Hi, we need a tunnelling jumbo for contractors who drive road tunnels and mine declines. It drives itself to the face, carries the operator in a cab, drills the blast holes with two drill booms and has two man baskets, so that the crew charges and bolts from the same machine. Plan for about 30 a year. The works cost should stay under €750,000. Customers mend these rigs underground with a welding set and a small stock of spares, so keep that in mind.

From one set-up it must cover a face 12.5 m wide and 7.5 m high. Holes are 48 mm and 4 m deep, with 25 kN of feed behind the bit, and it must also drill bolt holes square to the tunnel's axis. Each basket takes 510 kg, gets its floor up to 7 m and has 1.1 m railings. At the face the rig gets 690 V, 135 kW at most, and water. Both supply points can be 55 m behind it.

Between faces there's no mains. It has to do 14 km/h on the level, climb 1 in 7 and get round bends of 8 m radius on the centre line, in drifts 7 m wide and 7 m high. Ready to tram, keep it under 18 m long and 40 t, with 250 mm of ground clearance. With booms and baskets taken off, the carrier goes on a low loader, so it can't be wider than 3.2 m.

The designer's answer:

**What the face asks of a boom**

The upper corners are the hard points: 6.25 m from the centre line and 7.5 m up. I put the boom roots 1.0 m off centre and 3.4 m high. The feed rolls about the boom's end and carries its rod 1.02 m off that axis, so it reaches into a corner.

A boom of fixed length, 5.5 m from pin to pin, covers 2 × (1.0 + 5.86 × sin 45° + 1.02) = 12.3 m, which is too little. A telescope of 1.8 m gives 14.9 m. The corner then needs 28° of lift and 42° of swing, from ranges of 55° and 45°.

**Carrying the feeds**

A feed held at its tail would stick out 4.8 m further. Ready to tram, the rig would be 20.9 m long against a limit of 18 m. So each feed slides 1.65 m in a cradle and lies back over its own boom. That gives 16.1 m from towing eye to nose pads.

**Two cylinders that lift and swing**

Two equal cylinders stand in a V under each boom. Equal strokes lift it and opposite strokes swing it. With 25 kN of feed at the edge of the coverage, one cylinder must hold about 680 kN. A bore of 160 at 350 bar holds 704 kN. A single lift cylinder would need a separate swing drive beside it.

At 210 bar the pair gives at least 270 kNm of lift and 52 kNm of swing. The wrist repeats the layout with bores of 120: 84 kNm of tilt and 22.6 kNm of swing. Counterbalance valves hold every boom cylinder.

The tubes are S355 hollow sections, 300 × 12.5 outside and 250 × 10 inside. The worst push comes in an upper corner of the face, with the boom fully out. At the outer tube's mouth it bends the inner tube sideways with a lever of 3.1 m and upwards with 1.7 m: 25 kN × 4.8 m / 709 cm³ = 169 MPa, without the weight. For roof bolts the controller limits the feed to 15 kN, which acts 5.4 m ahead of the mouth and gives 114 MPa. Bronze pads at the mouth and acetal shoes on the tail are faced or shimmed to each pair of tubes, because hollow sections vary.

A bought helical actuator of 22 kNm rolls the feed. Two 25 mm dowels, 270 apart, carry that torque across each flange: 81 kN each, or 166 MPa in shear.

**Four metres of hole from a six-metre beam**

A cylinder with the full 4.72 m stroke would be over 9.4 m long when open and stick far out of the beam. I use 2.36 m of stroke and ropes that double it. The 63 bore gives 65 kN at 210 bar, so nearly 33 kN at the drill. The 12 mm ropes end in 125 kN terminals, five times the feed force.

The beam is extruded aluminium 6063-T6 with all four rails in one profile, under stainless strips. A welded steel beam would need its rails machined over 6 m. At 60 beams a year the die pays.

**The hammer**

Each drill turns its rod through gears of 23 and 41 teeth: 360 × 41/23 = 642 Nm. A blow of 300 J, 67 times a second, is 20 kW. Throttling and leakage in the hammer come on top. Whether rotation and feed fit into the rest of the pack's power, which the mains limit to 50 kW, has to be worked out. Blow energy is to be tested.

Housings are milled 42CrMo4. Piston, spool and gears are 16MnCr5, hardened and ground where they run.

**Baskets at seven metres**

With one 2 m stage on a 4.8 m boom, a basket with its floor at 7 m ends 2 m short of the face, which has to stand about 11 m ahead of the steering hinge for the drill booms to work straight ahead. Two stages close that gap, and lift the floor to 8.9 m at most. The lift gives at least 149 kNm. The payload takes 510 × 9.81 × 9.4 = 47 kNm, which leaves 102 kNm for the weight of boom and basket.

The baskets use the drill booms' root links, wear pads and 80 mm pins. Their side platforms are fixed: the pair is 4.2 m wide in a 7 m drift, so folding joints would earn nothing.

**Standing still**

With everything run out, I estimate the centre of gravity 2.89 m ahead of the steering hinge. The front axle is at 2.90 m, so on its wheels the rig would be about to tip. I put jacks 3.87 m ahead of the hinge. For the same margin, ballast 4.5 m behind it would have to weigh some 4.7 t, hauled up every ramp.

At 31 t the two front jacks share about 259 kN. One alone holds 275 kN. If it took everything, its leg would see 259 kN × 0.54 m / 850 cm³ = 165 MPa. Spread, the jacks measure 3.28 m across, which is too wide for the low loader, so they draw in to 2.5 m.

**Driving and steering**

Steered front wheels would touch the frame rails at about 33°. The front axle would then follow a bend of about 9.5 m, which is too wide. A hinge between two frames, at ±37°, keeps both axles rigid and turns in 7.2 m.

A drive on mains ends with the cable, so a 110 kW diesel drives both axles. The climb takes about 52 kN with rolling resistance. The driveline gives 3,500 Nm × 23 / 0.685 m = 117 kN.

**Making thirty a year**

The cost aim rules out casting patterns and press tools. Frames, lugs, hoods and cabin are S355 plate, cut, bent and welded, which a site welder can mend. The 18 cross links are milled from 42CrMo4 bar. Pins are turned from 42CrMo4. Ten large links share one drawing, and the basket's levelling cylinder is also the feed's bolting cylinder.

Axles, engine, power packs, cylinders, valve banks, sensors and rotary actuators are bought.

**Cables and hoses**

Powered reels hold 70 m of cable and 65 m of water hose. The motors add up to 2 × 55 + 11 + 7.5 = 128.5 kW. Most hoses cross the steering hinge in slack loops through rubber-lined openings. Two wrapped bundles run along each drill boom and hang in loops that take up the telescope. An energy chain serves each basket.

**Assembly and service**

The rear frame gets its axle, engine, power packs, tank, reels and covers. The front frame is then pinned on, followed by front axle, outriggers and cabin. The basket booms go on before the front wheels, which would block their pins. The drill booms come last.

Flanged pins have a thread for a puller, and each drill lifts off with its saddle. A lock bar holds the frames straight for service and transport.

**Check against the brief**

- Face 12.5 × 7.5 m: met. Above 45° of lift the swing narrows to 30°, beyond what these corners need.
- Holes 48 mm × 4 m: met, 4.66 m.
- Feed 25 kN: met along the tunnel, but to be tested at the edge of the coverage, where a lift cylinder has only about 3 % in hand; if it gives way, its bore must grow. Missed across it, where the wrist is sized for 15 kN; 25 kN takes larger, heavier wrist cylinders and a check of the inner tube, which roof bolts would then bend with 114 × 25/15 = 190 MPa before the weight. Question to the buyer: will 15 kN do for bolt holes?
- Bolt holes square to the axis: met, with a 90° joint.
- Basket floor at 7 m: met, 8.9 m. Railings: met, 1.1 m.
- Basket load 510 kg: to be tested at full reach, once the weight of boom and basket has been summed against the 102 kNm.
- 690 V: met. 135 kW: missed on paper, and to be tested. The motors give 128.5 kW at their shafts; with their losses and the 24 V supply, everything at full load at once would draw about 140 kW. Each power pack must be held to 50 kW: 140 − 2 × 5 = 130 kW, with slightly slower booms. Supplies at 55 m: met, but only just. The 65 m hose reaches about 57 m with two turns left on its reel and the drop to the floor taken off.
- 14 km/h: met by gearing, 15.9 km/h. 1 in 7: met on paper.
- Drilling in a decline of 1 in 7: missed. It slopes 8.1°, and the front jacks, reaching 305 mm below the tyres, take off only about 3°. The 5° left is over the controller's 3°. It takes longer jacks, or a stability sum that allows more tilt.
- 8 m bend: met at the axles, 7.2 m. The booms sweep wide ahead of them and miss it: at full lock the outer nose pads run √(8.9² + 8.0²) = 12.0 m from the turning centre, and the wall is at 11.5 m. The drill booms must swing into the bend; how far they can, clear of the baskets, has to be worked out, and this needs a trial.
- 7 × 7 m drift: met, about 5.3 m wide over the hose loops and 6.1 m high.
- 18 m long: met, 16.1 m. Carrier 3.2 m wide: met, 2.8 m.
- Clearance 250 mm: to be tested. The jack feet stand 295 mm up, less what the loaded tyres flatten. If that is over 45 mm, the jacks must sit higher.
- 40 t: met on an estimate of 31 t. The front axle then carries about 25 t on tyres good for 29.8 t. At 35 t it would be 28 t, so the first rig must be weighed.
- €750,000: not costed. Plate weldments, links from bar, shared pieces and bought units serve it.
- Mending underground: met for the S355 weldments. Welding softens the aluminium feed beam, so that has to be replaced; the list of spares is still to be drawn up.

Stability also rests on the controller. It runs the booms out only with the outriggers spread, all jacks bearing and less than 3° of tilt. With all four booms run out to the same side there is little margin left, so that pose is still to be tested. The controller must limit their joint reach to one side, which may keep one boom in while the others work; the limit has to be worked out.

**To do next**

The model that follows doesn't have these changes yet. All six hold up its release.

1. Calculate the sideways limit and program it.
2. Draw the stowed rig in the bend.
3. Reset the pumps.
4. Get the buyer's answer on bolt holes.
5. Settle jacks and tilt limit for declines.
6. Cost the rig.

design.py (build123d, millimetres) builds the pieces and their assembly, and ends with product, the parts list, where each made piece names the folder of its shop programs. Its other words: bodies: what moves as one, the first standing still; joins: how the copies of a body hold; joints: a tree, each at 0 in the pose drawn; stops: copies that meet at the end of a range; loops: pins that close a linkage; couples: gears, screws, belts and cables; cables: drawn only; order: each copy with the way it comes from, and how far; show: about six seconds of the product at work; carries: the load of its use; yearly: how many are made in a year; spec: the ratings, loads, sizes and flows of such a product; drives: what moves each axis; tools: tool points with their payload. Part 1 of 8:

FILE: design.py
"""Tunnelling jumbo: frame-steered carrier, cabin, two drill booms and two basket booms."""

import math
from collections import defaultdict, namedtuple
from contextlib import contextmanager

from build123d import *


# The origin lies on the floor under the steering hinge, and the rig drives toward +y.
# Pieces of the booms are drawn with x along the boom, y to its left and z up.


def grid(us, vs):
    return [(u, v) for u in us for v in vs]


def corners(u, v):
    return grid((-u, u), (-v, v))


def ring_of(count, radius, first=0):
    return [(radius * math.cos(a), radius * math.sin(a)) for a in (math.radians(first + 360 * k / count) for k in range(count))]


# ---- Materials and finishes
S355, S235, CRMO, CASE_STEEL = "structural steel S355", "mild steel S235", "alloy steel 42CrMo4", "case-hardening steel 16MnCr5"
ALUMINIUM, BRONZE, ACETAL, STAINLESS = "aluminium 6063-T6", "phosphor bronze", "acetal (POM)", "stainless steel 304"
ORANGE, DARK, BLACK, GREY, WHITE, YELLOW = "#e5401a paint", "#34363a paint", "#17181a paint", "#8a8d90 paint", "#ecebe4 paint", "#e2b80f paint"
BROWN, RED, CREAM = "#54403a paint", "#7c1418 paint", "#efb883 paint"

# ---- Pins and bushes
SIDE_PLAY = 0.5  # each side of an eye in its fork
PIN_PLAY = 0.08  # comes off the pin
BUSH_PRESS = {55: 0.06, 60: 0.06, 75: 0.07, 90: 0.08, 180: 0.09}  # a bush's oversize by its outside diameter: twice the tolerance of its H7 seat
LEAD_IN, GROMMET_WALL = 1, 4
PIN_HEAD, FLANGE_T, SHIM_PACK = 8, 15, 5
SENSOR_CASE, SENSOR_ARM, SENSOR_PLUG, DRIVER_DEPTH = 34, 120, (38, 18), 22  # an angle sensor's height, lever and plug, and the thread of the screw that drives it
FLANGE_RIM, FLANGE_BOLT = 28, 16  # beyond the pin's radius
FITTED_D, FITTED_SHANK, FITTED_LENGTH = 13, 14.5, 35  # DIN 609 M12: locks a pin, and the angle sensor on it, without play
NIPPLE_D, NIPPLE_STUD, NIPPLE_DEPTH, GREASE_WAY = 6, 5.5, 10, 4  # DIN 71412 A
Circlip = namedtuple("Circlip", "t groove slot lug back hole wide gap")
CIRCLIPS = {40: Circlip(1.75, 37.5, 1.85, 6, 4.4, 2.5, 5, 5.6), 50: Circlip(2, 47, 2.15, 6.9, 5.1, 2.5, 5, 6.3)}  # DIN 471

# ---- Oil cylinders: an end is (kind, pin, width, outside diameter, length to the shoulder); valve is the angle of the counterbalance valve
OIL_BAR, HOLD_BAR = 210, 350  # what moves a cylinder, and what its counterbalance valves hold
SLIM_BAR, SHIFT_BAR = 120, 75  # port reliefs on the push side spare the long cylinders of the basket stages and the feed extension
End = namedtuple("End", "kind pin width d neck")
Ram = namedtuple("Ram", "bore rod tube closed stroke base tip valve")
RAM_BASE, RAM_PISTON, RAM_GLAND = 25, 45, 55

# ---- Running gear
BODY_HALF, TAIL = 1250, -5020
REAR_AXLE, FRONT_AXLE, AXLE_Z = -1820, 2900, 735  # the front axle stands well forward, under four booms; the jacks hold the tyres 50 off the floor
TYRE_R, TYRE_HALF, RIM_R, WHEEL_X = 685, 187, 305, 1040  # 14.00-24
HUB_FACE, RIM_DISC_T, WHEEL_STUDS = 1100, 16, ring_of(10, 167.5)  # ISO 4107 circle of 335
AXLE_TUBE_R, AXLE_PAD, AXLE_NOSE, TRUNNION_D, TRUNNION_Y = 95, 190, 400, 160, 220
AXLE_BOLTS = grid((-560, -440, 440, 560), (-135, 135))
AXLE_RATIO, ROCKING, STEERING = 23, 8, 37
SHAFT_FLANGE, SHAFT_BOLTS, SHAFT_WAY = 150, ring_of(4, 57, 45), 190
DROP_BOX = (-1000, -600)  # its output flanges
CROSS_AT, SLIP, SHAFT_TUBE, STEADY_BOLTS = 300, (-40, 10), 76, grid((-135, 135), [0])  # a cross on each side of the hinge takes half the steering angle
HINGE_LEVELS, HINGE_REACH, HINGE_PIN, HINGE_BOSS, TONGUE_T, FORK_T = (540, 1100), 450, 80, 118, 80, 40
HINGE_GRIP = round(TONGUE_T + 2 * (SIDE_PLAY + FORK_T))
LOCK_X, LOCK_BAR_WIDTH, LOCK_BAR_T, LOCK_EYE = -520, 100, 25, 41  # the frame lock to ISO 10570
STEER_X, STEER_Z, STEER_REAR, STEER_FRONT = 380, 890, -150, 950
STEER_RAM = Ram(100, 56, 116, 820, 520, End("eye", 50, 90, 96, 70), End("eye", 50, 90, 96, 70), 0)
JACK_RAM = Ram(100, 70, 116, 785, 600, End("flange", 0, 0, 0, 0), End("foot", 0, 0, 0, 40), None)
REAR_JACK, FRONT_JACK, JACK_SEAT, JACK_SEAT_T, JACK_BOLTS = (1075, -2800), (1500, 3870), 500, 30, corners(45, 62)
JACK_BASE, FRONT_JACK_SEAT = 1130, 435  # the feet reach 305 below the tyres

# ---- Rear frame and body
FRAME_BOTTOM, FLOOR_Z, FLOOR_T, RAIL_X, RAIL_T, BULK_T = 450, 1150, 16, 735, 25, 30
FLOOR_TOP = FLOOR_Z + FLOOR_T
SKIN_T, WALL_T, BUMPER_T, BAR_WALL = 4, 10, 8, 8
RIB_DEPTH, TOW_Z = 260, 820  # ribs behind the hinge and the towing eye
TOW_REACH, TOW_HALF, TOW_LAP, TOW_BORE = 100, 150, 220, 60  # holds 1.5 times the rig's weight
BUMPER_PLAN, BUMPER_BOTTOM = [(700, TAIL), (1160, -4974), (BODY_HALF, -4870)], 800
BELLY, BELLY_HALF = [(-2950, JACK_SEAT + JACK_SEAT_T), (-3650, JACK_SEAT + JACK_SEAT_T), (-4955, 808)], 1150
ARCH = [(-780, 600), (-780, 1250), (-460, 1620), (460, 1620), (780, 1250), (780, 600)]  # from the rear axle
ARCH_REAR, ARCH_FRONT = REAR_AXLE + ARCH[0][0] - SKIN_T, REAR_AXLE + ARCH[-1][0] + SKIN_T
SHOULDER, HOOD_TOP, HOOD_HALF, BAR_SIZE = 1920, 2286, 1186, 80  # under the skin
SKIN_X, EAVES = BODY_HALF - SKIN_T, SHOULDER + SKIN_T
BAY_HALF, BAY_FRONT, BAY_REAR, COLUMN_HALF = 800, -3310, -4900, 170
COLUMN_TIES = (-4300, -3400)
SLOPE = [(-4850, EAVES), (-4350, HOOD_TOP)]
WING_PLAN = [(BAY_HALF + WALL_T, -4985), (1160, -4950), (BODY_HALF, -4850), (BODY_HALF, -4304)]
HOOD_LENGTH, HOODS, HOOD_BOLTS, HOOD_BOLT_Z = 1412, (-2590, -1170), (-560, 0, 560), 1898
DOOR_BOLTS, COVER_TOP_BOLTS, COVER_BOLT_Z = (-4150, -2800), (-2450, -1600, -750), 1862
SILLS, SILL_Z = (-4150, -2800, -750), FLOOR_TOP + BAR_SIZE / 2
HATCH_BOLTS, SIGN_BOLTS, SIGN_Z = corners(115, 290), grid((-360, 360), [0]), 1000
TAIL_LAMPS = ((110, 955), (310, 990))  # along the bumper's outer face, and height
REFLECTORS, REFLECTOR_Z, AERIAL_AT = (-4050, -3100), 1030, (1000, -4250)
TRUNNION_BOLTS = grid((-170, 170), (950, 1080))
SUPPLY_DUCT, BOOSTER_DUCT, WING_DUCT = (90, 1950), (960, 1850), (900, 2200)  # hose and cable ways in the bay's cross wall
RETURN_DUCT = (1050, 2200)  # to and from the oil coolers
OIL_DUCT, SERVICE_DUCT, BAY_DUCT, LAMP_DUCT, JACK_DUCT = (505, 1420), (0, 1810), (-3450, 1240), (900, -4800), (900, -3360)
LARGE_DUCT, MIDDLE_DUCT, SMALL_DUCT = 120, 80, 50  # inside their grommets
REAR_EARTHS, EARTH_HEAD = [(1120, -3060), (-330, -600)], 11
EXHAUST_AT, SILENCER_BOLTS = (-880, -2400), grid((-180, 180), (-125, 125))

# ---- Reels and their guard
REEL_AT, REEL_R, REEL_HALF, REEL_CORE, RIM_TUBE, SPIDER_T = (485, -4130, 1700), 745, 228, 711, 30, 8
UNION_SHAFT, UNION_BORE, UNION_KEY_TOP, CORE_DUCT, COIL_TAIL = 45, 38, 25.5, 80, 90  # the way in for water and current
ENTRY_Z, ENTRY_HEIGHT, ENTRY_BOLTS = 58 - REEL_HALF, 110, grid([0], (170, 245))
HUB_D, HUB_LENGTH, REEL_SPAN = 60, 150, (BAY_HALF - COLUMN_HALF) / 2
TRAILING_D, WATER_HOSE_D = 50, 56
GUARD_Y, GUARD_HALF, GUARD_BARS, GUARD_D = -4965, 750, (1305, 1450, 1995), 42
CABLE_GUIDE, HOSE_GUIDE = (-430, 1850, 90, 90), (455, 1840, 380, 110)  # x, z, and the width and height between the rollers

# ---- Machinery on the rear floor: where each stands, and half the spacing of its bolts
Unit = namedtuple("Unit", "places feet")
UNITS = {"Diesel engine": Unit([(0, -2700)], (330, 300)), "Power pack": Unit([(505, -1750), (-505, -1750)], (195, 175)), "Engine cooler": Unit([(-990, -2960)], (140, 240)),
         "Main cabinet": Unit([(830, -2960)], (300, 240)), "Water booster": Unit([(990, -3650)], (140, 200)), "Compressor": Unit([(-990, -3650)], (140, 200)), "Battery box": Unit([(-610, -2960)], (170, 200)),
         "Carrier valve": Unit([(1030, -750)], (70, 220)), "Brake valve": Unit([(-1030, -750)], (70, 220))}
MAIN_SWITCH = (190, 540)  # on the cabinet's door
TANK_Y, TANK_HALF, TANK_WIDTH, TANK_HEIGHT, TANK_T = -950, 1160, 450, 290, 5  # 290 litres
PORT_PITCH, STUB_D, STUB_LENGTH, RETURN_AT = 80, 60, 70, (250, 80)  # tank ports
GAUGE_X, DRAIN_X, BAFFLE_X = -170, -860, 350
HOOD_HATCH = (0, TANK_Y - HOODS[1])  # over the tank's filler, and over the engine's dipstick and filler
FUEL_PICKUP, FUEL_VENT = (860, -900), (860, -620)
TANK_BOLTS = corners(SKIN_X - BAR_SIZE / 2, 180)

# ---- Front frame
FRONT_RAIL_X, FRONT_FLOOR_Z, NOSE_Y, NOSE_WALL_T, CROSS_Y = 487, 1300, 3200, 40, 1250
FRONT_FLOOR_TOP = FRONT_FLOOR_Z + FLOOR_T
PILLAR_REAR, PILLAR_FRONT, PILLAR_T = 2170, 2480, 25
PILLAR_EDGE = [(680, FRONT_FLOOR_TOP), (800, 1750), (1290, 2450), (1380, 3560), (1240, 3720), (660, 3720), (620, 2600)]  # the right half
OUTRIGGER_SIZE, OUTRIGGER_WALL, OUTRIGGER_Z, JACK_TOP, PILLAR_LAMP = 250, 12.5, 600, 1350, 1120
SLEEVE_SIZE, SLEEVE_WALL, SLEEVE_HALF, OUTRIGGER_LENGTH, JACK_PLATE = 315, 20, 960, 975, 140
SLEEVE_COLLARS, SLEEVE_RIM = (820, 905), 30  # round each mouth, over the wear pads; the basket cylinders pass above them
SPREAD_RAM = Ram(63, 40, 75, 660, FRONT_JACK[0] + JACK_PLATE - BODY_HALF, End("eye", 40, 70, 76, 55), End("eye", 40, 70, 76, 55), None)  # draws a jack in to the body's width
NOSE_TOP, NOSE_LAMP = 1720, 120
WEB_SPAN, WEB_TABS, WEB_TAB = (2250, 3650), (2480, 2790, 3100, 3410), 240
HOSE_WALL_Y, FRONT_SERVICE_Z, FRONT_OIL_DUCT = 600, 1550, (170, 1420)  # holds what crosses the steering hinge
FRONT_EARTHS = [(-330, 520), (-300, 1980)]  # the second has its mate under the cabin's floor
STEP_X, STEP_Y, STEP_HALF, STEP_LEVELS = 1240, 1090, 340, (560, 940, 1300)
STEP_GRIP = [(-100, 0, 0), (-100, 0, 300), (100, 0, 300), (100, 0, 0)]
VALVE_AT, VALVE_BOLTS, MODULE_AT, MODULE_BOLTS = (700, 2250), grid((-235, 235), (-125, 125)), (220, 2250), grid([0], (-105, 105))  # on the pillars' face
FLUSH_VALVE_AT, TILT_SENSOR_AT, COIL_GLAND = (290, 1975), (0, 2480), 55
BOARD_SIZE, BOARD_T, BOARD_SCREWS, BOARD_SEAT, LID_SCREWS, MODULE_DEPTH = (140, 100), 1.6, corners(64, 44), 16, corners(87, 67), 60

# ---- Cabin
CAB_FLOOR, CAB_TOP, CAB_T, GLASS_T, GLASS_LAP = 1730, 3770, 5, 8, 22
CAB_REAR = [(780, 300), (1050, 600), (1050, 730)]  # the right half in plan
CAB_FRONT = [(1050, 1470), (1050, 1660), (400, 2080)]
CAB_MOUNTS, MOUNT_HEIGHT, PEDESTAL_HALF = grid((-520, 520), (700, 1750)), 60, 640
PEDESTAL_TOP = CAB_FLOOR - WALL_T - MOUNT_HEIGHT
Pane = namedtuple("Pane", "width height z")  # the opening
REAR_PANE, QUARTER_PANE, FRONT_PANE = Pane(1340, 580, 3330), Pane(270, 800, 3240), Pane(700, 1250, 3050)
DOOR_PANE, DOOR_PANE_LEVELS = Pane(600, 780, 0), (2330, 3220)
DOOR_AXIS, DOOR_WIDTH, DOOR_HINGES, DOOR_OPEN, HINGE_STAND = (1074, 695), 790, (2100, 3400), 90, 24
DOOR_LOCK, CAMERA_UP = (700, 2775), 355
DOOR_SILL, DOOR_SEAL, SEAL_SQUEEZE = 45, 15, 1.7
WIPER_AT, BEACON_AT = (300, CAMERA_UP), (-960, 700)
LOCK_NECK, TONGUE_REACH, LOCK_TURN = 26, 100, 90  # the tongue lies 25 behind the doorpost
COOLER_Z, COOLER_BOLTS = 2850, grid((-725, 725), (-90, 90))
REAR_LAMPS, FRONT_LAMPS = (grid((-805, -605, 605, 805), [y]) for y in (520, 1720))
SEAT_AT, CONSOLE_AT, CAB_BOLTS = (0, 1000), (0, 1650), grid((-170, 170), [0])
HANDRAIL = [(0, 0, 0), (130, 0, 0), (130, 0, 1400), (0, 0, 1400)]

# ---- Drill booms
BOOM_ROOT = (1000, 2650, 3400)  # the right boom's swing pivot
BoomPose = namedtuple("BoomPose", "swing lift reach tilt feed_swing roll feed_out")
BOOM_POSES = {1: BoomPose(-43, 1, 320, 2, 38, -12, 1100), -1: BoomPose(37, 0, 20, 7, -37, 0, 1100)}  # swings count to the left
SWING_RANGE, LIFT_RANGE, TILT_RANGE, ROLL_RANGE, BOLTING_RANGE = (-45, 45), (-30, 55), (-55, 30), (-179, 179), (0, 90)
Link = namedtuple("Link", "size offset pin bush lug_t")  # a cross link: its square section, from pin to pin, pin and bush diameters, thickness of its lugs
ROOT_LINK, SMALL_LINK = Link(140, 180, 80, 90, 50), Link(90, 110, 50, 60, 30)
PILLAR_LINK, ANCHOR_LINK = ROOT_LINK._replace(lug_t=100), SMALL_LINK._replace(lug_t=70)  # between level lugs, which the load bends
ROOT_REACH, PILLAR_FOOT, SMALL_REACH = 170, 220, 90  # from a lug's foot to its pin, and the width of the foot
LOCK_SPAN = 2 * (HINGE_REACH - SMALL_REACH)  # the frame lock's bar reaches from a small lug on one bulkhead to one on the other
BOOM_SIZE, BOOM_WALL, BOOM_START, BOOM_END = 300, 12.5, 200, 4100
BUTT_T, COLLAR_T, WING_T = 30, 25, 25
INNER_SIZE, INNER_WALL, INNER_START, INNER_END = 250, 10, -5000, -160  # from the tilt pin
BOOM_SHORTEST, BOOM_STROKE = 5500, 1800
# Pads and shoes are faced or shimmed to the measured gap of each pair of tubes; they are drawn for tubes of nominal size
PAD_LENGTH, PAD_WIDTH, PAD_T, PAD_THREAD, PAD_BOLTS = 200, 200, 12, 10, (-160, -80)  # wide enough to bear on the tubes' webs
PEG_D, PEG_HEAD, PEG_AT = 45, 50, 110  # holds a wear shoe on a tube's tail
LIFT_BASE, LIFT_EYE = (80, 290, -600), (2600, 96, -270)  # from the swing pivot, and on the boom
TILT_BASE, TILT_EYE = (50, 220, -330), (-1320, 70, -240)  # on the head, and on the inner tube
LIFT_KEEL_T, TILT_KEEL_T = 30, 30
HEAD_REACH, HEAD_T, ROLL_PLATE_T = 130, 60, 30
ROLL_LENGTH, ROLL_FLANGE, ROLL_SENSOR, ROLL_PLUG = 620, 330, (160, 155, 0), 25
ROLL_START = HEAD_REACH + HEAD_T
ROLL_END = ROLL_START + ROLL_LENGTH
ROLL_BOLTS = [*corners(135, 45), (0, 143), (0, -143)]
ROLL_DOWELS, ROLL_DOWEL_D, ROLL_DOWEL_LENGTH = grid((-135, 135), [0]), 25, 60  # they carry the roll-over's torque across each flange
BOLTING_PIVOT, BOLTING_BASE, BOLTING_EYE = (1150, 0, 165), (320, 0, 255), (-200, 0, 150)  # on the roll arm twice, and on the cradle
ARM_GAP, CHEEK_T, CHEEK_BOSS = 140, 20, 100
CHEEK_PIN, CHEEK_BUSH, CHEEK_BUSH_LENGTH = 60, 75, 50
BOLTING_DRIVER, LEVEL_DRIVER = 225, 165  # the angles at which the sensors' levers lie on roll arm and fly cheek
CRADLE_GAP = ARM_GAP + 2 * CHEEK_T + 2 * SIDE_PLAY
EYE_FLOAT = 3  # each side of a cylinder's eye between the long welded cheeks; its other eye keeps the cylinder in line
ARM_GRIP, CRADLE_GRIP = ARM_GAP + 2 * CHEEK_T, round(CRADLE_GAP) + 2 * CHEEK_T
CRADLE_HALF, CRADLE_TOP, SHIFT_BASE = 900, 350, (-840, 0, 300)  # the beam rolls round the head plate with 12 to spare
BUNDLE_D, HANGER_EYES, HANGERS, INNER_HANGER = 80, [(110, -100), (220, -130)], (2180, 2880, 3980), (-520, 30)  # the last, in x and z, stands clear of the tilt cylinder
BUNDLE_BEND, ZOOM_SAGS = 255, (1260, 1310)  # the loops that the telescope draws out
CRADLE_HANGER = (-330, 260)  # x and z: the feed's loop hangs from here
# With 25 kN of feed at the edge of the coverage, a lift cylinder holds 680 kN and a tilt cylinder 210.
LIFT_RAM = Ram(160, 90, 185, 2050, 1150, End("ball", 80, 55, 180, 150), End("fork", 80, 241, 140, 140), 180)
TILT_RAM = Ram(120, 60, 140, 1025, 700, End("ball", 50, 35, 120, 95), End("fork", 50, 151, 90, 90), 180)
ZOOM_RAM = Ram(80, 56, 96, 2045, BOOM_STROKE, End("flange", 0, 0, 0, 0), End("eye", 40, 271, 80, 60), None)
FORK_KEEPER = [(-LIFT_RAM.tip.pin / 2 - FLANGE_BOLT, 0)]
ZOOM_PIN, ZOOM_BOLTS, BULKHEAD_T = 330, corners(65, 65), 20
BOLTING_RAM = Ram(100, 45, 116, 625, 370, End("eye", 40, ARM_GAP - 1, 80, 50), End("eye", 40, CRADLE_GAP - 2 * EYE_FLOAT, 80, 55), 180)
SHIFT_RAM = Ram(80, 63, 92, 1950, 1650, End("eye", 40, CRADLE_GAP - 2 * EYE_FLOAT, 80, 50), End("eye", 40, 70, 76, 55), 90)

# ---- Feeds: x runs from the beam's rear end, z from the middle of its lower rails
BEAM_LENGTH = 6000  # the saw's longest cut; hose drum and nose bring the feed to 6,490
RAIL_Y, RAIL_HALF, RAIL_PITCH = 75, 35, 140  # each rail is a square on its corner
RAILS = grid((-RAIL_Y, RAIL_Y), (0, RAIL_PITCH))
BEAM_SECTION = [(65, -25), (75, -35), (110, 0), (75, 35), (65, 25), (65, 115), (75, 105), (110, 140), (75, 175), (55, 155), (55, 35)]  # right half
BEAM_HOLLOW = [(46, -15), (60, 3), (46, 25)]
STRIP_T, STRIP_LIP = 0.8, 6
SHOE_LENGTH, SHOE_HALF, SHOE_BOLTS = 240, 45, grid((-80, 80), [141])
DOVETAIL = [(113, -7), (129, -12), (129, 12), (113, 7)]
PAD_PIN = (0, 121)  # a spring pin keeps a slide pad from creeping out of its frame
SHOE_SECTION = [(88, 32), (88, SHOE_HALF), (155, SHOE_HALF), (155, -SHOE_HALF), (88, -SHOE_HALF), (88, -32), *DOVETAIL]
SLIDE_PAD_SECTION = [(95, 25), (86.4, 25), (111.4, 0), (86.4, -25), (95, -25), *DOVETAIL]
RISER, RISER_Y = 40, (128, 158)  # lifts the slides' decks over the ropes and sheaves
DECK_HALF, DECK_T, DECK_Z = 160, 15, RAIL_PITCH + SHOE_HALF + RISER
DECK_TOP = DECK_Z + DECK_T
CRADLE_SHOES, CARRIAGE_SHOES, DRUM_SHOES, STEADY_SHOES = (-780, 780), (410, 890), (130,), (3490,)
FEED_FORCE = 25000  # into the face; with the feed turned across the boom, the controller holds it to 15,000, for which the wrist is sized
DRILL_TRAVEL = 4720  # a 4,660 hole, after the bit has come up to the face
FEED_RAM = Ram(63, 45, 75, 2555, DRILL_TRAVEL // 2, End("none", 0, 0, 0, 0), End("stud", 0, 0, 0, 0), None)
FEED_RAM_Z, FEED_POSTS, SHEAVES, POST_THREAD = 145, (110, 3480), (280, 3300), 48
FEED_PORTS, FEED_PORT_Z = (-13, 13), 85  # in the head of the hollow rod
ROPE_D, ROPE_Y, ROPE_Z, SHEAVE_T = 12, 108, DECK_Z - RISER / 2, 23  # the sheaves are 18 rope diameters across
SHEAVE_R, SHEAVE_GROOVE, SHEAVE_JOURNAL, SHEAVE_BORE = 120, 6.4, 50, 72
ROPE_ANCHOR, ROPE_LUG, ANCHOR_BOLTS = 2970, 610, grid(range(-160, 161, 80), [70])  # on the beam and on the carriage
TAB_SIZE, TAB_LENGTH, TAB_SPREAD, CHANNEL_HALF = 36, 60, 85, 55  # each tab takes a rope's stud between two nuts, which set its tension
TERMINAL_STUD, TERMINAL_SLEEVE, ANCHOR_STAND = 125, 80, 70  # as drawn each stud has 20 left to take up
END_T, NOSE_X, NOSE_T = 20, 6110, 25
STEADY_X, INSERT_T, INSERT_BOLTS = 3725, 20, grid((-50, 50), [0])
DRUM_AT, DRUM_D, DRUM_GROOVES = (0, 0, DECK_TOP + 220), 400, range(-76, 77, 38)
MANIFOLD_X, WEB_Y, WEB_BOLTS = 2500, 65, grid((-40, 40), [70])
SHIFT_EYE = (BEAM_LENGTH - SMALL_REACH, 0, -110)

# ---- Rock drills: x runs along the shank from the backhead's rear face
# The piston's front face (314 mm2) is always under pressure; the spool switches its rear face (867 mm2) between supply and return.
# 14 back from the blow, the front land opens the pilot ring to the supply, and the spool goes back and admits oil behind the piston.
# 5 before the blow, the piston's waist opens the pilot ring to the drain ring, and the supply on the spool's shoulder drives it forward again.
# If the shank has run forward, the front land passes the supply ring and the oil ahead of it cushions the idle blow.
DRILL_X, DRILL_HEIGHT, DRILL_TOP, DRILL_HALF, DRILL_CORNER = 325, 191, 87, 74, 12
SADDLE_T, SADDLE_HALF, SADDLE_BOLTS = 16, 120, grid((0, 75, 430, 640), (-98, 98))  # the drill lifts off its carriage with its saddle
DRILL_Z = DECK_TOP + SADDLE_T + DRILL_HEIGHT
BACKHEAD_END, CYLINDER_END, HOUSING_END, COVER_END, FLUSH_END = 130, 420, 635, 735, 805
CYLINDER_TOP, CYLINDER_BOTTOM, CYLINDER_BORE, REAR_CHAMBER = 102, 46, 52, 204
RING_D, DRAIN_RING, PILOT_RING, SUPPLY_RING = 64, (257, 273), (285, 311), (320, 336)  # grooves round the bore
GUIDE_SEAT, GUIDE_PRESS, GUIDE_LENGTH, GUIDE_FLANGE, GUIDE_FLANGE_T = 60, 0.02, 50, 90, 10
GUIDE_RINGS, LEAK_AT, LEAK_WIDTH, LEAK_DEPTH, LEAK_HOLE = (7, 40), 22, 5, 1.5, 4  # from a guide's flange; the leak-off leaves its seal at return pressure
LEAK_RING = (15, 31)  # an undercut in each seat keeps the inner O-ring off the leak-off port's edge
PISTON_TAIL, PISTON_WAIST, PISTON_STEM, PISTON_NOSE, PISTON_STROKE = 40, 46, 48, 34, 45
GUIDE_PLAY, LAND_PLAY, SEAL_GAP, PISTON_FILLET, WAIST_FILLET = 0.04, 0.09, 0.4, 0.8, 2  # the guides keep the lands off the bore
SEAL_SECTION, SEAL_ROOM = 5, 7.2  # rod seal housings
PISTON_STEPS = (85, 235, 260, 290, 325, 478, 536)  # at the blow: tail, rear land, waist, front land, stem, nose and its face
SPOOL_D, SPOOL_TAIL, SPOOL_WAIST, SPOOL_PLAY, SPOOL_STROKE, SPOOL_VENT = 28, 20, 16, 0.03, 5, 222
SPOOL_STEPS = (143, 170, 181, 212, 250)  # forward: tail, supply land, waist, return land and pilot face
CAP_D, CAP_END, CAP_RING, SUPPLY_EDGE, RETURN_RING = 36, 160, 143, 180, (208, 228)
LINER_T, LINER_SPIGOT, LINER_END, LINER_RING = 12, 62, 464, 457
DAMPER_D, DAMPER_STOP, DAMPER_RING, DAMPER_TRAVEL, DAMPER_ORIFICE = 74, 480, 474, 5, 4  # 1,280 mm2: the supply holds it on its stop with 28 kN
DAMPER_START, DAMPER_WEB = CYLINDER_END + GUIDE_FLANGE_T + LINER_T + DAMPER_TRAVEL, 4
MODULE, CHUCK_TEETH, PINION_TEETH, BACKLASH = 3, 41, 23, 0.25
PINION_Z = -MODULE * (CHUCK_TEETH + PINION_TEETH) / 2
GEAR_X, GEAR_WIDTH, JOURNAL, CHUCK_TAIL = 610, 49, 50, 6
CHUCK_JOURNAL, CHUCK_BUSH, PINION_JOURNAL, PINION_BUSH = 65, 75, 45, 55
SHANK_FLATS, SHANK_D, SHANK_COLLAR, SHANK_END = 38, 38, 52, 920  # T38 shank
CHUCK_END, COLLAR_ROOM = GEAR_X + GEAR_WIDTH / 2 + JOURNAL, 40
THRUST_BORE, THRUST_D, THRUST_T = 40, 68, 19  # the feed pushes through damper, bearing, chuck and collar
DAMPER_END = GEAR_X - GEAR_WIDTH / 2 - JOURNAL - CHUCK_TAIL - THRUST_T - 0.1
GEAR_FLOORS = (GEAR_X - GEAR_WIDTH / 2 - DAMPER_TRAVEL - SIDE_PLAY, GEAR_X - GEAR_WIDTH / 2 - SIDE_PLAY)  # of the chuck's room and the pinion's
WATER_X, WATER_ROOM, SEAL_PLATE_T = COVER_END + 22, 45, 10
MOTOR_SHAFT, MOTOR_KEY, MOTOR_KEY_TOP, MOTOR_BOLTS = 25, 8, 15.5, grid((-58, 58), [0])  # DIN 6885 key
SIDE_RODS, FRONT_BOLTS, COVER_BOLTS = grid((-60, 60), [0]), corners(58, 60), grid((-58, 58), [-135])
COVER_DOWELS, HEAD_DOWELS, DOWEL_D, DOWEL_LENGTH, DOWEL_DEPTH = grid((-58, 58), [-97]), grid((-58, 58), [0]), 10, 30, 16
DOWEL_SLOT = (DOWEL_D + 2, DOWEL_D + 0.04)  # its length lies along the line of the two dowels
DRILL_FEET, FOOT_BOLT_Y, COVER_BOTTOM = (65, 480), 30, 166
THREAD_DEPTH, TAIL_ROOM, VENT_D = 40, PISTON_STEPS[0] - PISTON_STROKE, 6
GALLERY_Y, GALLERY_Z, FINE_PITCH = 30, 64, 1.5  # the spool lies between the supply gallery, on the left, and the return gallery
SMALL_PORT, LARGE_PORT, PORT_DEPTH, PORT_STUD = 16, 22, 15, 12  # ISO 9974 ports M16 x 1.5 and M22 x 1.5 in flat faces
ACCUMULATORS = {1: (CAP_END + SUPPLY_EDGE) / 2, -1: sum(RETURN_RING) / 2}
Port = namedtuple("Port", "thread x y floor plugged")  # drilled down from the cylinder's top
TOP_PORTS = [Port(LARGE_PORT, REAR_CHAMBER - 11, 0, 20, True), *[Port(LARGE_PORT, x, side * GALLERY_Y, GALLERY_Z + 4, False) for side, x in ACCUMULATORS.items()],
             Port(SMALL_PORT, sum(PILOT_RING) / 2, 0, 24, True), *[Port(SMALL_PORT, x, -GALLERY_Y, 0, True) for x in (BACKHEAD_END + LEAK_AT + 1, sum(DRAIN_RING) / 2, CYLINDER_END - LEAK_AT - 1)],
             Port(SMALL_PORT, sum(SUPPLY_RING) / 2, GALLERY_Y, 0, False)]
RING_CORD, RING_GROOVE = 3, (2.4, 4)  # O-rings, squeezed by a fifth, and their grooves' depth and width
RING_LEAD, RING_LEAD_ANGLE = 3, 20  # an O-ring's lead-in to ISO 3601-2; the fitter stones its edges round
RING_FLARE = RING_LEAD * math.tan(math.radians(RING_LEAD_ANGLE))
ROD_LENGTH, ROD_FLATS, BIT_D = 4915, 35, 48

# ---- Basket booms: their root, links and wear pads are those of the drill booms
BASKET_ROOT = (450, NOSE_Y + NOSE_WALL_T + ROOT_REACH, 1500)  # the right boom's slewing pivot
BasketPose = namedtuple("BasketPose", "slew lift reach")
BASKET_POSES = {1: BasketPose(-11, 28.5, 600), -1: BasketPose(20, -10.5, 400)}  # reach is that of each stage
SLEW_RANGE, RAISE_RANGE, LEVEL_RANGE, STAGE_STROKE = (-30, 30), (-15, 55), (-15, 55), 2000
ARM_END, MIDDLE_START, MIDDLE_END, ARM_HANGERS = 3400, 260, 3650, (1300, 2880)
FLY_SIZE, FLY_START, FLY_END, ARM_SHORTEST = 200, -4400, -260, 4800  # the last section, from the levelling pin
RAISE_BASE = (130, 230, -600)  # from the slewing pivot
RAISE_RAM = Ram(125, 90, 145, 2250, 950, LIFT_RAM.base, End("fork", 50, 151, 90, 125), 180)
STAGE_RAM = Ram(63, 45, 75, 2385, STAGE_STROKE, End("flange", 0, 0, 0, 0), End("stud", 0, 0, 0, 0), None)
STAGE_EAR, STAGE_BOLTS = (78, 265), [(-42, -42), (42, 42)]
STAGE_PORTS = (-50, -90)  # in the hollow rod
CHAIN_Y, CHAIN_D, CHAIN_R, CHAIN_TRAY, CHAIN_TRAY_Z = 260, 64, 150, (800, 3150), 120  # the energy chain beside the boom
CARRIER, CARRIER_ARMS, LIGHT_TUBE, LIGHT_WALL = (-3650, -480), (-850, -540), 80, 4  # the tube that tows it, from the levelling pin
CARRIER_Z = CHAIN_TRAY_Z + CHAIN_D / 2 + 2 * CHAIN_R
LEVEL_BASE, LEVEL_EYE = (-850, 0, -190), (40, 0, -280)
BASKET_FLOOR, BASKET_T, BASKET_LENGTH, BASKET_HALF = 200, 6, 1100, 660
FENCE_X, FENCE_HALF, FENCE_DEPTH, FENCE_HEIGHT, FENCE_TUBE, FENCE_BEND = 620, 435, 900, 1100, 30, 90
GATE_HALF, GATE_SLEEVE, GATE_GUIDE = 270, 40, 100  # the way in at a side platform's outer end
FENCE_POSTS = [*grid((-FENCE_HALF, FENCE_HALF), (-110, -480, -880)), (-GATE_HALF, 0), (GATE_HALF, 0)]  # from the middle of a fence's closed end
TOE_HEIGHT, TOE_T = 150, 4
FENCE_SILL, FENCE_SILL_T, BEARERS = 70, 8, (380, 800)
TRAY_OUT, TRAY_T, TRAY_BOLTS = 1200, 6, grid((-340, 340), (-850, -620))
TOWER_HALF, TOWER_DEPTH, TOWER_HEIGHT, TOWER_IN = 340, 140, 1380, 150
PANEL_Z, PANEL_BOLTS = 950, grid((-170, 170), [0])

# ---- Features. Each works on the piece that is being built. A sketch across X has the coordinates (y, z), across Y (x, z), across Z (x, y).
CUT = Mode.SUBTRACT


def across(axis, start, end):
    """The sketch plane of a feature that runs from start to end along the axis."""
    return {"X": Plane.YZ.offset(start), "Y": Plane.XZ.offset(-end), "Z": Plane.XY.offset(start)}[axis]


def mirrored(half):
    """A whole outline from its right half."""
    return [*half, *[(-p[0], *p[1:]) for p in reversed(half)]]


def wrap(*circles):
    """The outline that runs anticlockwise round corners (u, v) and circles (u, v, r); a negative radius is a hollow."""
    circles = [(Vector(c[0], c[1]), c[2] if len(c) > 2 else 0) for c in circles]
    runs = []
    for (a, ra), (b, rb) in zip(circles, circles[1:] + circles[:1]):
        out = (b - a).normalized().rotate(Axis.Z, -math.degrees(math.acos((ra - rb) / (b - a).length)))
        runs.append((a + out * ra, b + out * rb))
    with BuildSketch() as sketch:
        with BuildLine():
            for (start, end), (following, _) in zip(runs, runs[1:] + runs[:1]):
                Line(start, end)
                if (following - end).length > 1e-6:
                    TangentArc(end, following, tangent=end - start)
        make_face()
    return sketch.sketch


def outline(points, r=0):
    """A polygon whose corners (u, v) are rounded by r, or (u, v, radius) by their own radius."""
    if sum(a[0] * b[1] - a[1] * b[0] for a, b in zip(points, [*points[1:], points[0]])) < 0:
        points = points[::-1]
    circles = []
    for before, corner, after in zip([points[-1], *points], points, [*points[1:], points[0]]):
        here, radius = Vector(*corner[:2]), corner[2] if len(corner) > 2 else r
        a, b = (Vector(*before[:2]) - here).normalized(), (Vector(*after[:2]) - here).normalized()
        centre = here + (a + b) * (radius / a.cross(b).length)
        circles.append((centre.X, centre.Y, math.copysign(radius, b.cross(a).Z)))
    return wrap(*circles)


def oblong(u0, u1, v0, v1, r=0):
    return outline([(u0, v0), (u1, v0), (u1, v1), (u0, v1)], r)


def slab(sketch, start, end, axis="Z", mode=Mode.ADD, at=((0, 0),)):
    """Extrudes a sketch, or a pattern of it."""
    plane = across(axis, start, end)
    extrude([plane * Pos(*p) * face for p in at for face in sketch.faces()], amount=end - start, dir=plane.z_dir, mode=mode)


def block(x0, x1, y0, y1, z0, z1, r=0, mode=Mode.ADD):
    slab(oblong(x0, x1, y0, y1, r), z0, z1, mode=mode)


def boss(d, start, end, axis="Z", at=((0, 0),), mode=Mode.ADD):
    with BuildSketch() as sketch:
        Circle(d / 2)
    slab(sketch.sketch, start, end, axis, mode, at)


def holes(d, start, end, axis="Z", at=((0, 0),)):
    boss(d, start, end, axis, at, CUT)


def hexagon(flats, start, end, axis="Z", at=((0, 0),), mode=Mode.ADD):
    slab(outline(ring_of(6, flats / math.sqrt(3))), start, end, axis, mode, at)


def turned(profile, axis="Z", mode=Mode.ADD):
    """Revolves a profile of (radius, place along the axis)."""
    plane, line = {"X": (Plane.YX, Axis.X), "Y": (Plane.XY, Axis.Y), "Z": (Plane.XZ, Axis.Z)}[axis]
    revolve(plane * outline(profile), line, mode=mode)


def folded(line, t, start, end, axis="Z"):
    """Sheet bent along a line of corners, with its thickness to the left of the line and an inside radius of 1.5 t."""
    points = [Vector(*p) for p in line]
    lefts = [(b - a).normalized().rotate(Axis.Z, 90) for a, b in zip(points, points[1:])]
    near, far = [], []
    for p, a, b in zip(points, [lefts[0], *lefts], [*lefts, lefts[-1]]):
        turn, q = a.cross(b).Z, p + (a + b) * (t / (1 + a.dot(b)))
        radii = (0, 0) if abs(turn) < 1e-9 else (2.5 * t, 1.5 * t) if turn > 0 else (1.5 * t, 2.5 * t)
        near.append((p.X, p.Y, radii[0]))
        far.append((q.X, q.Y, radii[1]))
    slab(outline(near + far[::-1]), start, end, axis)


def square_tube(size, wall, start, end, axis="X"):
    """Cold-formed hollow section to EN 10219."""
    half = size / 2
    slab(oblong(-half, half, -half, half, 2 * wall), start, end, axis)
    slab(oblong(wall - half, half - wall, wall - half, half - wall, wall), start, end, axis, CUT)


def round_tube(d, wall, start, end, axis="Z"):
    boss(d, start, end, axis)
    holes(d - 2 * wall, start, end, axis)


def bent_tube(points, d, wall, radius):
    with BuildLine() as path:
        FilletPolyline(*points, radius=radius)
    with BuildSketch(Plane(points[0], z_dir=Vector(points[1]) - Vector(points[0]))) as section:
        Circle(d / 2)
        Circle(d / 2 - wall, mode=CUT)
    sweep(section.sketch, path.wire())


def lug(radius, reach, foot, t, bore):
    """An eye whose foot lies at x = -reach."""
    slab(wrap((-reach, foot / 2), (-reach, -foot / 2), (0, 0, radius)), 0, t)
    holes(bore, 0, t)


def keeper_hole(pin, t, floor=0):
    """The M12 thread for the bolt that locks a flanged pin."""
    holes(12, floor, t, at=[(-pin / 2 - FLANGE_BOLT, 0)])


def flanged_pin(d, grip):
    r, rim = (d - PIN_PLAY) / 2, d / 2 + FLANGE_RIM
    turned([(0, -grip - 3), (r - 3, -grip - 3), (r, -grip), (r, 0), (rim, 0), (rim, FLANGE_T - LEAD_IN), (rim - LEAD_IN, FLANGE_T), (0, FLANGE_T)])
    holes(FITTED_D, 0, FLANGE_T, at=[(-d / 2 - FLANGE_BOLT, 0)])
    holes(12, FLANGE_T - 25, FLANGE_T)  # takes an angle sensor or a puller


def clip_pin(d, grip):
    r, clip, groove = (d - PIN_PLAY) / 2, CIRCLIPS[d], -grip - SIDE_PLAY
    turned([(0, groove - 10), (r - 2, groove - 10), (r, groove - 8), (r, groove - clip.slot), (clip.groove / 2, groove - clip.slot), (clip.groove / 2, groove), (r, groove),
            (r, 0), (d / 2 + 5, 0), (d / 2 + 5, PIN_HEAD - LEAD_IN), (d / 2 + 5 - LEAD_IN, PIN_HEAD), (0, PIN_HEAD)])


def circlip(d):
    clip = CIRCLIPS[d]
    inner, beside, down = clip.groove / 2, (clip.gap + clip.wide) / 2, (Align.CENTER, Align.MAX)
    with BuildSketch() as flat:
        with Locations((0, 0.2 * clip.back)):
            Circle(inner + 0.8 * clip.back)
        with Locations(*grid((-beside, beside), [-0.6 * inner])):
            Rectangle(clip.wide, inner + clip.lug, align=down)
        Circle(inner + clip.lug, mode=Mode.INTERSECT)
        Circle(inner, mode=CUT)
        Rectangle(clip.gap, inner + 2 * clip.lug, align=down, mode=CUT)
        fillet(flat.vertices(), 0.15 * clip.back)
        with Locations(*grid((-beside, beside), [-math.sqrt((inner + clip.lug - clip.hole) ** 2 - beside**2)])):
            Circle(clip.hole / 2, mode=CUT)
    slab(flat.sketch, 0, clip.t)


def bush(bore, outside, length):
    """Plain bronze bush to ISO 4379, about its middle."""
    a, b, h = bore / 2, outside / 2, length / 2
    turned([(a, -h), (b - LEAD_IN, -h), (b, LEAD_IN - h), (b, h - LEAD_IN), (b - LEAD_IN, h), (a, h)])


def grommet(bore, t):
    """Its flange lies on z = 0, and its lip springs out behind a wall of thickness t."""
    r, seat = bore / 2, bore / 2 + GROMMET_WALL
    turned([(r, -t - 4), (seat - 1, -t - 4), (seat + 1.5, -t), (seat, -t), (seat, 0), (seat + 8, 0), (seat + 6, 4), (r + 3, 4), (r, 1)])


HEXAGONS = {8: (13, 5.3, 6.8), 10: (16, 6.4, 8.4), 12: (18, 7.5, 10.8), 16: (24, 10, 14.8), 20: (30, 12.5, 18), 24: (36, 15, 21.5)}  # flats, head, nut
PITCHES = {3: 0.5, 4: 0.7, 6: 1, 8: 1.25, 10: 1.5, 12: 1.75, 16: 2, 20: 2.5, 24: 3}


def bolt(d, length):
    hexagon(HEXAGONS[d][0], 0, HEXAGONS[d][1])
    boss(d, -length, 0)


def nut(d):
    hexagon(HEXAGONS[d][0], 0, HEXAGONS[d][2])
    holes(d, 0, HEXAGONS[d][2])


def shoulder_screw(length):
    turned([(0, -16), (5, -16), (5, 0), (5.99, 0), (5.99, length), (9, length), (9, length + 9), (0, length + 9)])
    hexagon(6, length + 4, length + 9, mode=CUT)


def ball_size(end):
    return end.d * 2 / 3


def ram_end(end, way, shank):
    """An eye, fork or spherical eye about the y axis; the cylinder lies toward x = way."""
    near, far = sorted((0, way * end.neck))
    wide = end.width if end.kind == "fork" else min(end.width, shank)
    boss(end.d, -end.width / 2, end.width / 2, "Y")
    block(near, far, -wide / 2, wide / 2, -0.4 * end.d, 0.4 * end.d)
    holes(end.pin + 0.1, -end.width / 2, end.width / 2, "Y")
    if end.kind == "fork":
        gap, throat = end.d / 2 + SIDE_PLAY, end.neck - 0.4 * end.d
        block(-throat, throat, -gap, gap, -end.d, end.d, mode=CUT)
    if end.kind == "ball":
        Sphere(ball_size(end) / 2 + 0.15, rotation=(90, 0, 0), mode=CUT)


def barrel_length(ram):
    return RAM_BASE + RAM_PISTON + ram.stroke + RAM_GLAND + 10


def ram_tube(ram, start):
    """The barrel from its base at start to its gland, with the valve and the pipe to the rod side."""
    end = start + barrel_length(ram)
    r, inside = ram.tube / 2, ram.bore / 2
    turned([(0, start), (r - 5, start), (r, start + 5), (r, end - 6), (r - 6, end), (ram.rod / 2 + 0.1, end), (ram.rod / 2 + 0.1, end - RAM_GLAND),
            (inside, end - RAM_GLAND), (inside, start + RAM_BASE), (0, start + RAM_BASE)], "X")
    if ram.valve is not None:
        with Locations(Rot(ram.valve, 0, 0)):
            with Locations((start + 130, 0, r + 15)):
                Box(110, 0.5 * ram.tube, 40)
            with Locations(((start + end + 90) / 2, 0, r + 5)):
                Box(end - start - 200, 14, 16)
    return end


def ram_barrel(ram):
    ram_end(ram.base, 1, ram.rod)
    ram_tube(ram, ram.base.neck)


def jack_barrel(seat):
    """Its flange is bolted up against a seat at that height."""
    flange = JACK_BASE - seat
    ram_tube(JACK_RAM, 0)
    slab(oblong(-68, 68, -85, 85, 15), flange, flange + 20, "X")
    holes(JACK_RAM.bore if flange < barrel_length(JACK_RAM) - RAM_GLAND else JACK_RAM.rod + 0.2, flange, flange + 20, "X")
    holes(17.5, flange, flange + 20, "X", JACK_BOLTS)


def ram_rod(ram):
    """About the pin of its tip."""
    piston = ram.base.neck + RAM_BASE + 5 - ram.closed
    boss(ram.bore - 0.2, piston, piston + RAM_PISTON, "X")
    boss(ram.rod, piston, -ram.tip.neck, "X")
    if ram.tip.pin:
        ram_end(ram.tip, -1, ram.rod + 4)


def ram_ball(end, eye, keel, flank):
    """The wide inner ring of a spherical plain bearing at y = eye, which fills the room from a keel to a wing."""
    start, stop = keel + SIDE_PLAY - eye, flank - SIDE_PLAY - eye
    Sphere(ball_size(end) / 2, rotation=(90, 0, 0))
    boss(end.pin + 12, start, stop, "Y")
    holes(end.pin, -end.d, end.d, "Y")


def on_wall(a, b, distance, z, side=1):
    """A place on the outer face of a wall that runs anticlockwise from a to b in plan, or on its mirror image."""
    run = (Vector(*b) - Vector(*a)).normalized()
    p = Vector(*a) + run * distance
    return Plane((side * p.X, p.Y, z), x_dir=(run.X, side * run.Y, 0), z_dir=(side * run.Y, -run.X, 0)).location


def hatch_place(side=1):
    return on_wall(*WING_PLAN[:2], 176, (FLOOR_TOP + SHOULDER) / 2, side)


def hood_hatch(y):
    """On top of the hood whose middle lies at y."""
    return Pos(HOOD_HATCH[0], y + HOOD_HATCH[1], HOOD_TOP + SKIN_T) * Rot(0, 0, 90)


def wall_holes(d, places):
    with Locations(*places):
        Cylinder(d / 2, 40, mode=CUT)


def wall_window(place, width, height, r):
    extrude(place * oblong(-width / 2, width / 2, -height / 2, height / 2, r), amount=20, both=True, mode=CUT)


def lean_plane(side=1):
    """The inner face of the body's leaning upper flank: x runs along the rig, y up the flank from the eaves."""
    return Plane((side * SKIN_X, 0, EAVES), x_dir=(0, side, 0), z_dir=(side * (HOOD_TOP - EAVES), 0, SKIN_X - HOOD_HALF))


def louvres(length, height, places, plane=Plane.XY):
    extrude([plane * Pos(*p) * oblong(-length / 2, length / 2, -height / 2, height / 2, 0.4 * height).face() for p in places], amount=15, both=True, mode=CUT)


def unit_bolts():
    return [(x + u, y + v) for unit in UNITS.values() for x, y in unit.places for u, v in corners(*unit.feet)]


def unit_feet(name):
    u, v = UNITS[name].feet
    slab(oblong(-u - 25, u + 25, -35, 35, 10), 0, 20, at=grid([0], (-v, v)))
    holes(17.5, 0, 20, at=corners(u, v))


def cross_wall(ducts):
    notch = [(SKIN_X, SHOULDER - BAR_SIZE), (SKIN_X - BAR_SIZE, SHOULDER - BAR_SIZE), (SKIN_X - BAR_SIZE, SHOULDER), (SKIN_X, SHOULDER)]
    slab(outline(mirrored([(SKIN_X, FLOOR_TOP), *notch, (SKIN_X, EAVES), (HOOD_HALF, HOOD_TOP)])), 0, WALL_T)
    holes(LARGE_DUCT + 2 * GROMMET_WALL, 0, WALL_T, at=ducts)


def wing_top():
    (y0, z0), (y1, z1) = SLOPE
    folded([*SLOPE, (BAY_FRONT + 8, HOOD_TOP)], SKIN_T, BAY_HALF, SKIN_X, "X")
    run = math.hypot(y1 - y0, z1 - z0)
    slope = Plane((0, y0, z0), x_dir=(1, 0, 0), z_dir=(0, z0 - z1, y1 - y0))
    extrude(slope * outline([(SKIN_X, 0), (SKIN_X + 9, 0), (SKIN_X + 9, 2000), (HOOD_HALF, 2000), (HOOD_HALF, run - 4)]), amount=900, both=True, mode=CUT)


def reel_holes(start, end):
    holes(2 * UNION_KEY_TOP + 3, start, end, "X", [REEL_AT[1:]])
    holes(13.5, start, end, "X", [(REEL_AT[1] + y, REEL_AT[2]) for y, _ in MOTOR_BOLTS])
    holes(MIDDLE_DUCT + 2 * GROMMET_WALL, start, end, "X", [BAY_DUCT])


def coil(d, radius):
    """Layers of cable or hose on a reel's core."""
    count = int(2 * REEL_HALF // d)
    edge = count * d / 2
    with BuildSketch() as section:
        with BuildLine():
            valley = radius - d / 5  # only the crowns of the outer turns are drawn
            for k in range(count):
                ThreePointArc((valley, k * d - edge), (radius, (k + 0.5) * d - edge), (valley, (k + 1) * d - edge))
            Polyline((valley, edge), (REEL_CORE / 2, edge), (REEL_CORE / 2, -edge), (valley, -edge))
        make_face()
    revolve(Plane.XZ * section.sketch, Axis.Z)
    boss(d, REEL_CORE / 2 - COIL_TAIL, REEL_CORE / 2 + d / 2, "Y", [(0, ENTRY_Z)])  # the inner end goes in through the core

def reel_entry(d):
    """A box on the reel's spider. Its gland grips the coil's inner end, and its bell mouth lines the hole in the core."""
    mouth, grip = REEL_CORE / 2 - 2.5, REEL_CORE / 2 - COIL_TAIL
    block(-50, 50, 145, 280, -REEL_HALF, ENTRY_HEIGHT - REEL_HALF, 12)
    holes(12, -REEL_HALF, 22 - REEL_HALF, at=ENTRY_BOLTS)
    boss(CORE_DUCT - 2, 280, mouth, "Y", [(0, ENTRY_Z)])
    holes(d, grip, mouth, "Y", [(0, ENTRY_Z)])
    with Locations(Location((0, mouth - 10, ENTRY_Z), (-90, 0, 0))):
        Cone(d / 2, CORE_DUCT / 2 - 4, 20, mode=CUT)


def fairlead_bolts(guide):
    return grid((-guide[2] / 2 - 85, guide[2] / 2 + 85), [0])


def fairlead_plate(guide):
    _, z, width, height = guide
    block(-width / 2 - 105, width / 2 + 105, -height / 2 - 75, GUARD_BARS[-1] - z + 20, 0, WALL_T, 15)
    block(-width / 2 - 15, width / 2 + 15, -height / 2 - 25, height / 2 + 25, 0, WALL_T, 15, CUT)
    holes(10, 0, WALL_T, at=fairlead_bolts(guide))


def fairlead(guide):
    """Four rollers in a frame."""
    u, v = guide[2] / 2, guide[3] / 2
    slab(wrap((-u - 85, 0, 18), (-u - 45, -v - 50, 15), (u + 45, -v - 50, 15), (u + 85, 0, 18), (u + 45, v + 50, 15), (-u - 45, v + 50, 15)), 0, 15)
    block(-u - 15, u + 15, -v - 25, v + 25, 0, 15, 10, CUT)
    holes(11, 0, 15, at=fairlead_bolts(guide))
    slab(oblong(-18, 18, -18, 18, 4), 15, 66, at=corners(u + 30, v + 32))
    for d, extra in ((56, 4), (20, 30)):
        boss(d, -u - extra, u + extra, "X", grid((-v - 32, v + 32), [48]))
        boss(d - 4, -v - extra + 4, v + extra - 4, "Y", grid((-u - 30, u + 30), [48]))


def reel_hub(shaft, key_top):
    bush(shaft, HUB_D, HUB_LENGTH)
    block(0, key_top + 0.3, -MOTOR_KEY / 2, MOTOR_KEY / 2, -HUB_LENGTH / 2, HUB_LENGTH / 2, mode=CUT)


def shaft_flange(start, end, bolt_hole):
    boss(SHAFT_FLANGE, start, end, "Y")
    holes(bolt_hole, start, end, "Y", SHAFT_BOLTS)


def yoke():
    """Its cross lies at the origin, its eyes on x and its neck along y."""
    for x in (-66, 42):
        slab(wrap((0, 0, 26), (70, -26), (70, 26)), x, x + 24, "X")
    block(-66, 66, 60, 85, -26, 26)
    holes(26.1, -66, 66, "X")


def yoke_shaft(length):
    """From a yoke to a flange."""
    yoke()
    turned([(0, 70), (25, 70), (25, 90), (SHAFT_TUBE / 2, 110), (SHAFT_TUBE / 2, length - 90), (28, length - 70), (28, length), (0, length)], "Y")
    shaft_flange(length - 15, length, 13.5)


def finned(d, start, end, axis, at):
    """The ribbed frame of an electric motor."""
    ribs = [p for pair in zip(ring_of(24, d / 2, -2), ring_of(24, d / 2, 2), ring_of(24, 0.44 * d, 4), ring_of(24, 0.44 * d, 11)) for p in pair]
    slab(outline(ribs), start, end, axis, at=[at])


def rotary_case(d, length):
    slab(wrap((*MOTOR_BOLTS[0], 16), (0, 0, 45), (*MOTOR_BOLTS[1], 16), (0, 0, 45)), 0, 15)
    slab(oblong(-42, 42, -d / 2, d / 2, 30), 15, length)
    holes(13.5, 0, 15, at=MOTOR_BOLTS)
    holes(UNION_SHAFT + 0.1, 0, 30)
    holes(60.2, 30, 90)


def rotary_rotor():
    boss(UNION_SHAFT - 0.04, -60, 31)
    boss(60, 30.2, 89.8)
    block(0, UNION_KEY_TOP, 0.02 - MOTOR_KEY / 2, MOTOR_KEY / 2 - 0.02, -58, -18)
    holes(UNION_BORE, -60, 80)


def cab_plan(extra):
    return outline(mirrored([(x + extra, y + math.copysign(extra, y - 1000)) for x, y in (*CAB_REAR[:2], *CAB_FRONT[1:])]), 30)


def mid_wall(a, b, z, side=1):
    return on_wall(a, b, math.dist(a, b) / 2, z, side)


def rear_wall(z):
    return mid_wall(mirrored(CAB_REAR)[-1], CAB_REAR[0], z)


def quarter_panes():
    return [mid_wall(*CAB_REAR[:2], QUARTER_PANE.z, side) for side in (1, -1)]


def front_panes():
    return [mid_wall(*CAB_FRONT[1:], FRONT_PANE.z, side) for side in (1, -1)] + [mid_wall(*mirrored(CAB_FRONT)[2:4], FRONT_PANE.z)]


def glass(pane):
    u, v = pane.width / 2 + GLASS_LAP, pane.height / 2 + GLASS_LAP
    block(-u, u, -v, v, 0, GLASS_T, 50)


def cap_screw(d, length):
    boss({3: 5.5, 4: 7}[d], 0, d)
    boss(d, -length, 0)
    hexagon({3: 2.5, 4: 3}[d], d / 2, d, mode=CUT)


def pillar_band():
    """The line of the plate that closes a pillar's edge, 20 inside its outline."""
    return [(x + u, z + v) for (x, z), (u, v) in zip(PILLAR_EDGE, ((-20, 4), (-20, 8), (-20, 8), (-20, -8), (-10, -20), (20, -20), (20, -20)))]


def grip_of(link):
    return round(link.size + 2 * SIDE_PLAY + 2 * link.lug_t)


def cross_link(link):
    """Upright bore at the origin, level bore further along x; each end is round about its bore."""
    r = link.size / 2
    slab(wrap((0, 0, r), (link.offset + r, -r), (link.offset + r, r)), -r, r)
    slab(wrap((-r, r), (-r, -r), (link.offset, 0, r)), -r, r, "Y", Mode.INTERSECT)
    holes(link.bush, -r, r)
    holes(link.bush, -r, r, "Y", [(link.offset, 0)])
    holes(NIPPLE_D, r - NIPPLE_DEPTH, r, "Y")
    holes(GREASE_WAY, 0, r, "Y")  # the grease runs along the upright pin and out over the thrust faces


def link_bush(link):
    bush(link.pin, link.bush + BUSH_PRESS[link.bush], link.size)
    holes(GREASE_WAY, 0, link.bush, "Y")  # its grease grooves are left off


def pad_bolt(wall):
    """Its tip stays 2 under the pad's sliding face."""
    tip = -wall - PAD_THREAD
    turned([(0, tip), (5, tip), (5, 0), (10.5, 0), (10.5, 2.5), (0, 2.5)])
    hexagon(HEXAGONS[10][0], 2.5, 2.5 + HEXAGONS[10][1])


def pad_bolt_holes(size, mouth):
    for axis in "YZ":
        holes(11, -size / 2, size / 2, axis, [(mouth + x, 0) for x in PAD_BOLTS])


def peg_holes(size, tail):
    for axis in "YZ":
        holes(PEG_D, -size / 2, size / 2, axis, [(tail + PEG_AT, 0)])


def tube_window(size, wall, t):
    """The opening by which a collar sits on a square tube."""
    half = size / 2 + 0.05
    block(-half, half, -half, half, 0, t, 2 * wall, CUT)


def rail_corners(points):
    """Rounds the beam's corners, so that the strips' bends lie on them."""
    return [(*p, 1.5 * STRIP_T) for p in points]


def deck(start, end, shoes):
    """A slide's plate, tapped for its pad frames."""
    block(start, end, -DECK_HALF, DECK_HALF, 0, DECK_T, 15)
    holes(12, 0, DECK_T, at=[(x + u, side * v) for x in shoes for u, v in SHOE_BOLTS for side in (1, -1)])


def rod_window(z, t):
    holes(60, 0, t, at=[(0, z)])
    holes(12, 0, t, at=[(u, z + v) for u, v in INSERT_BOLTS])
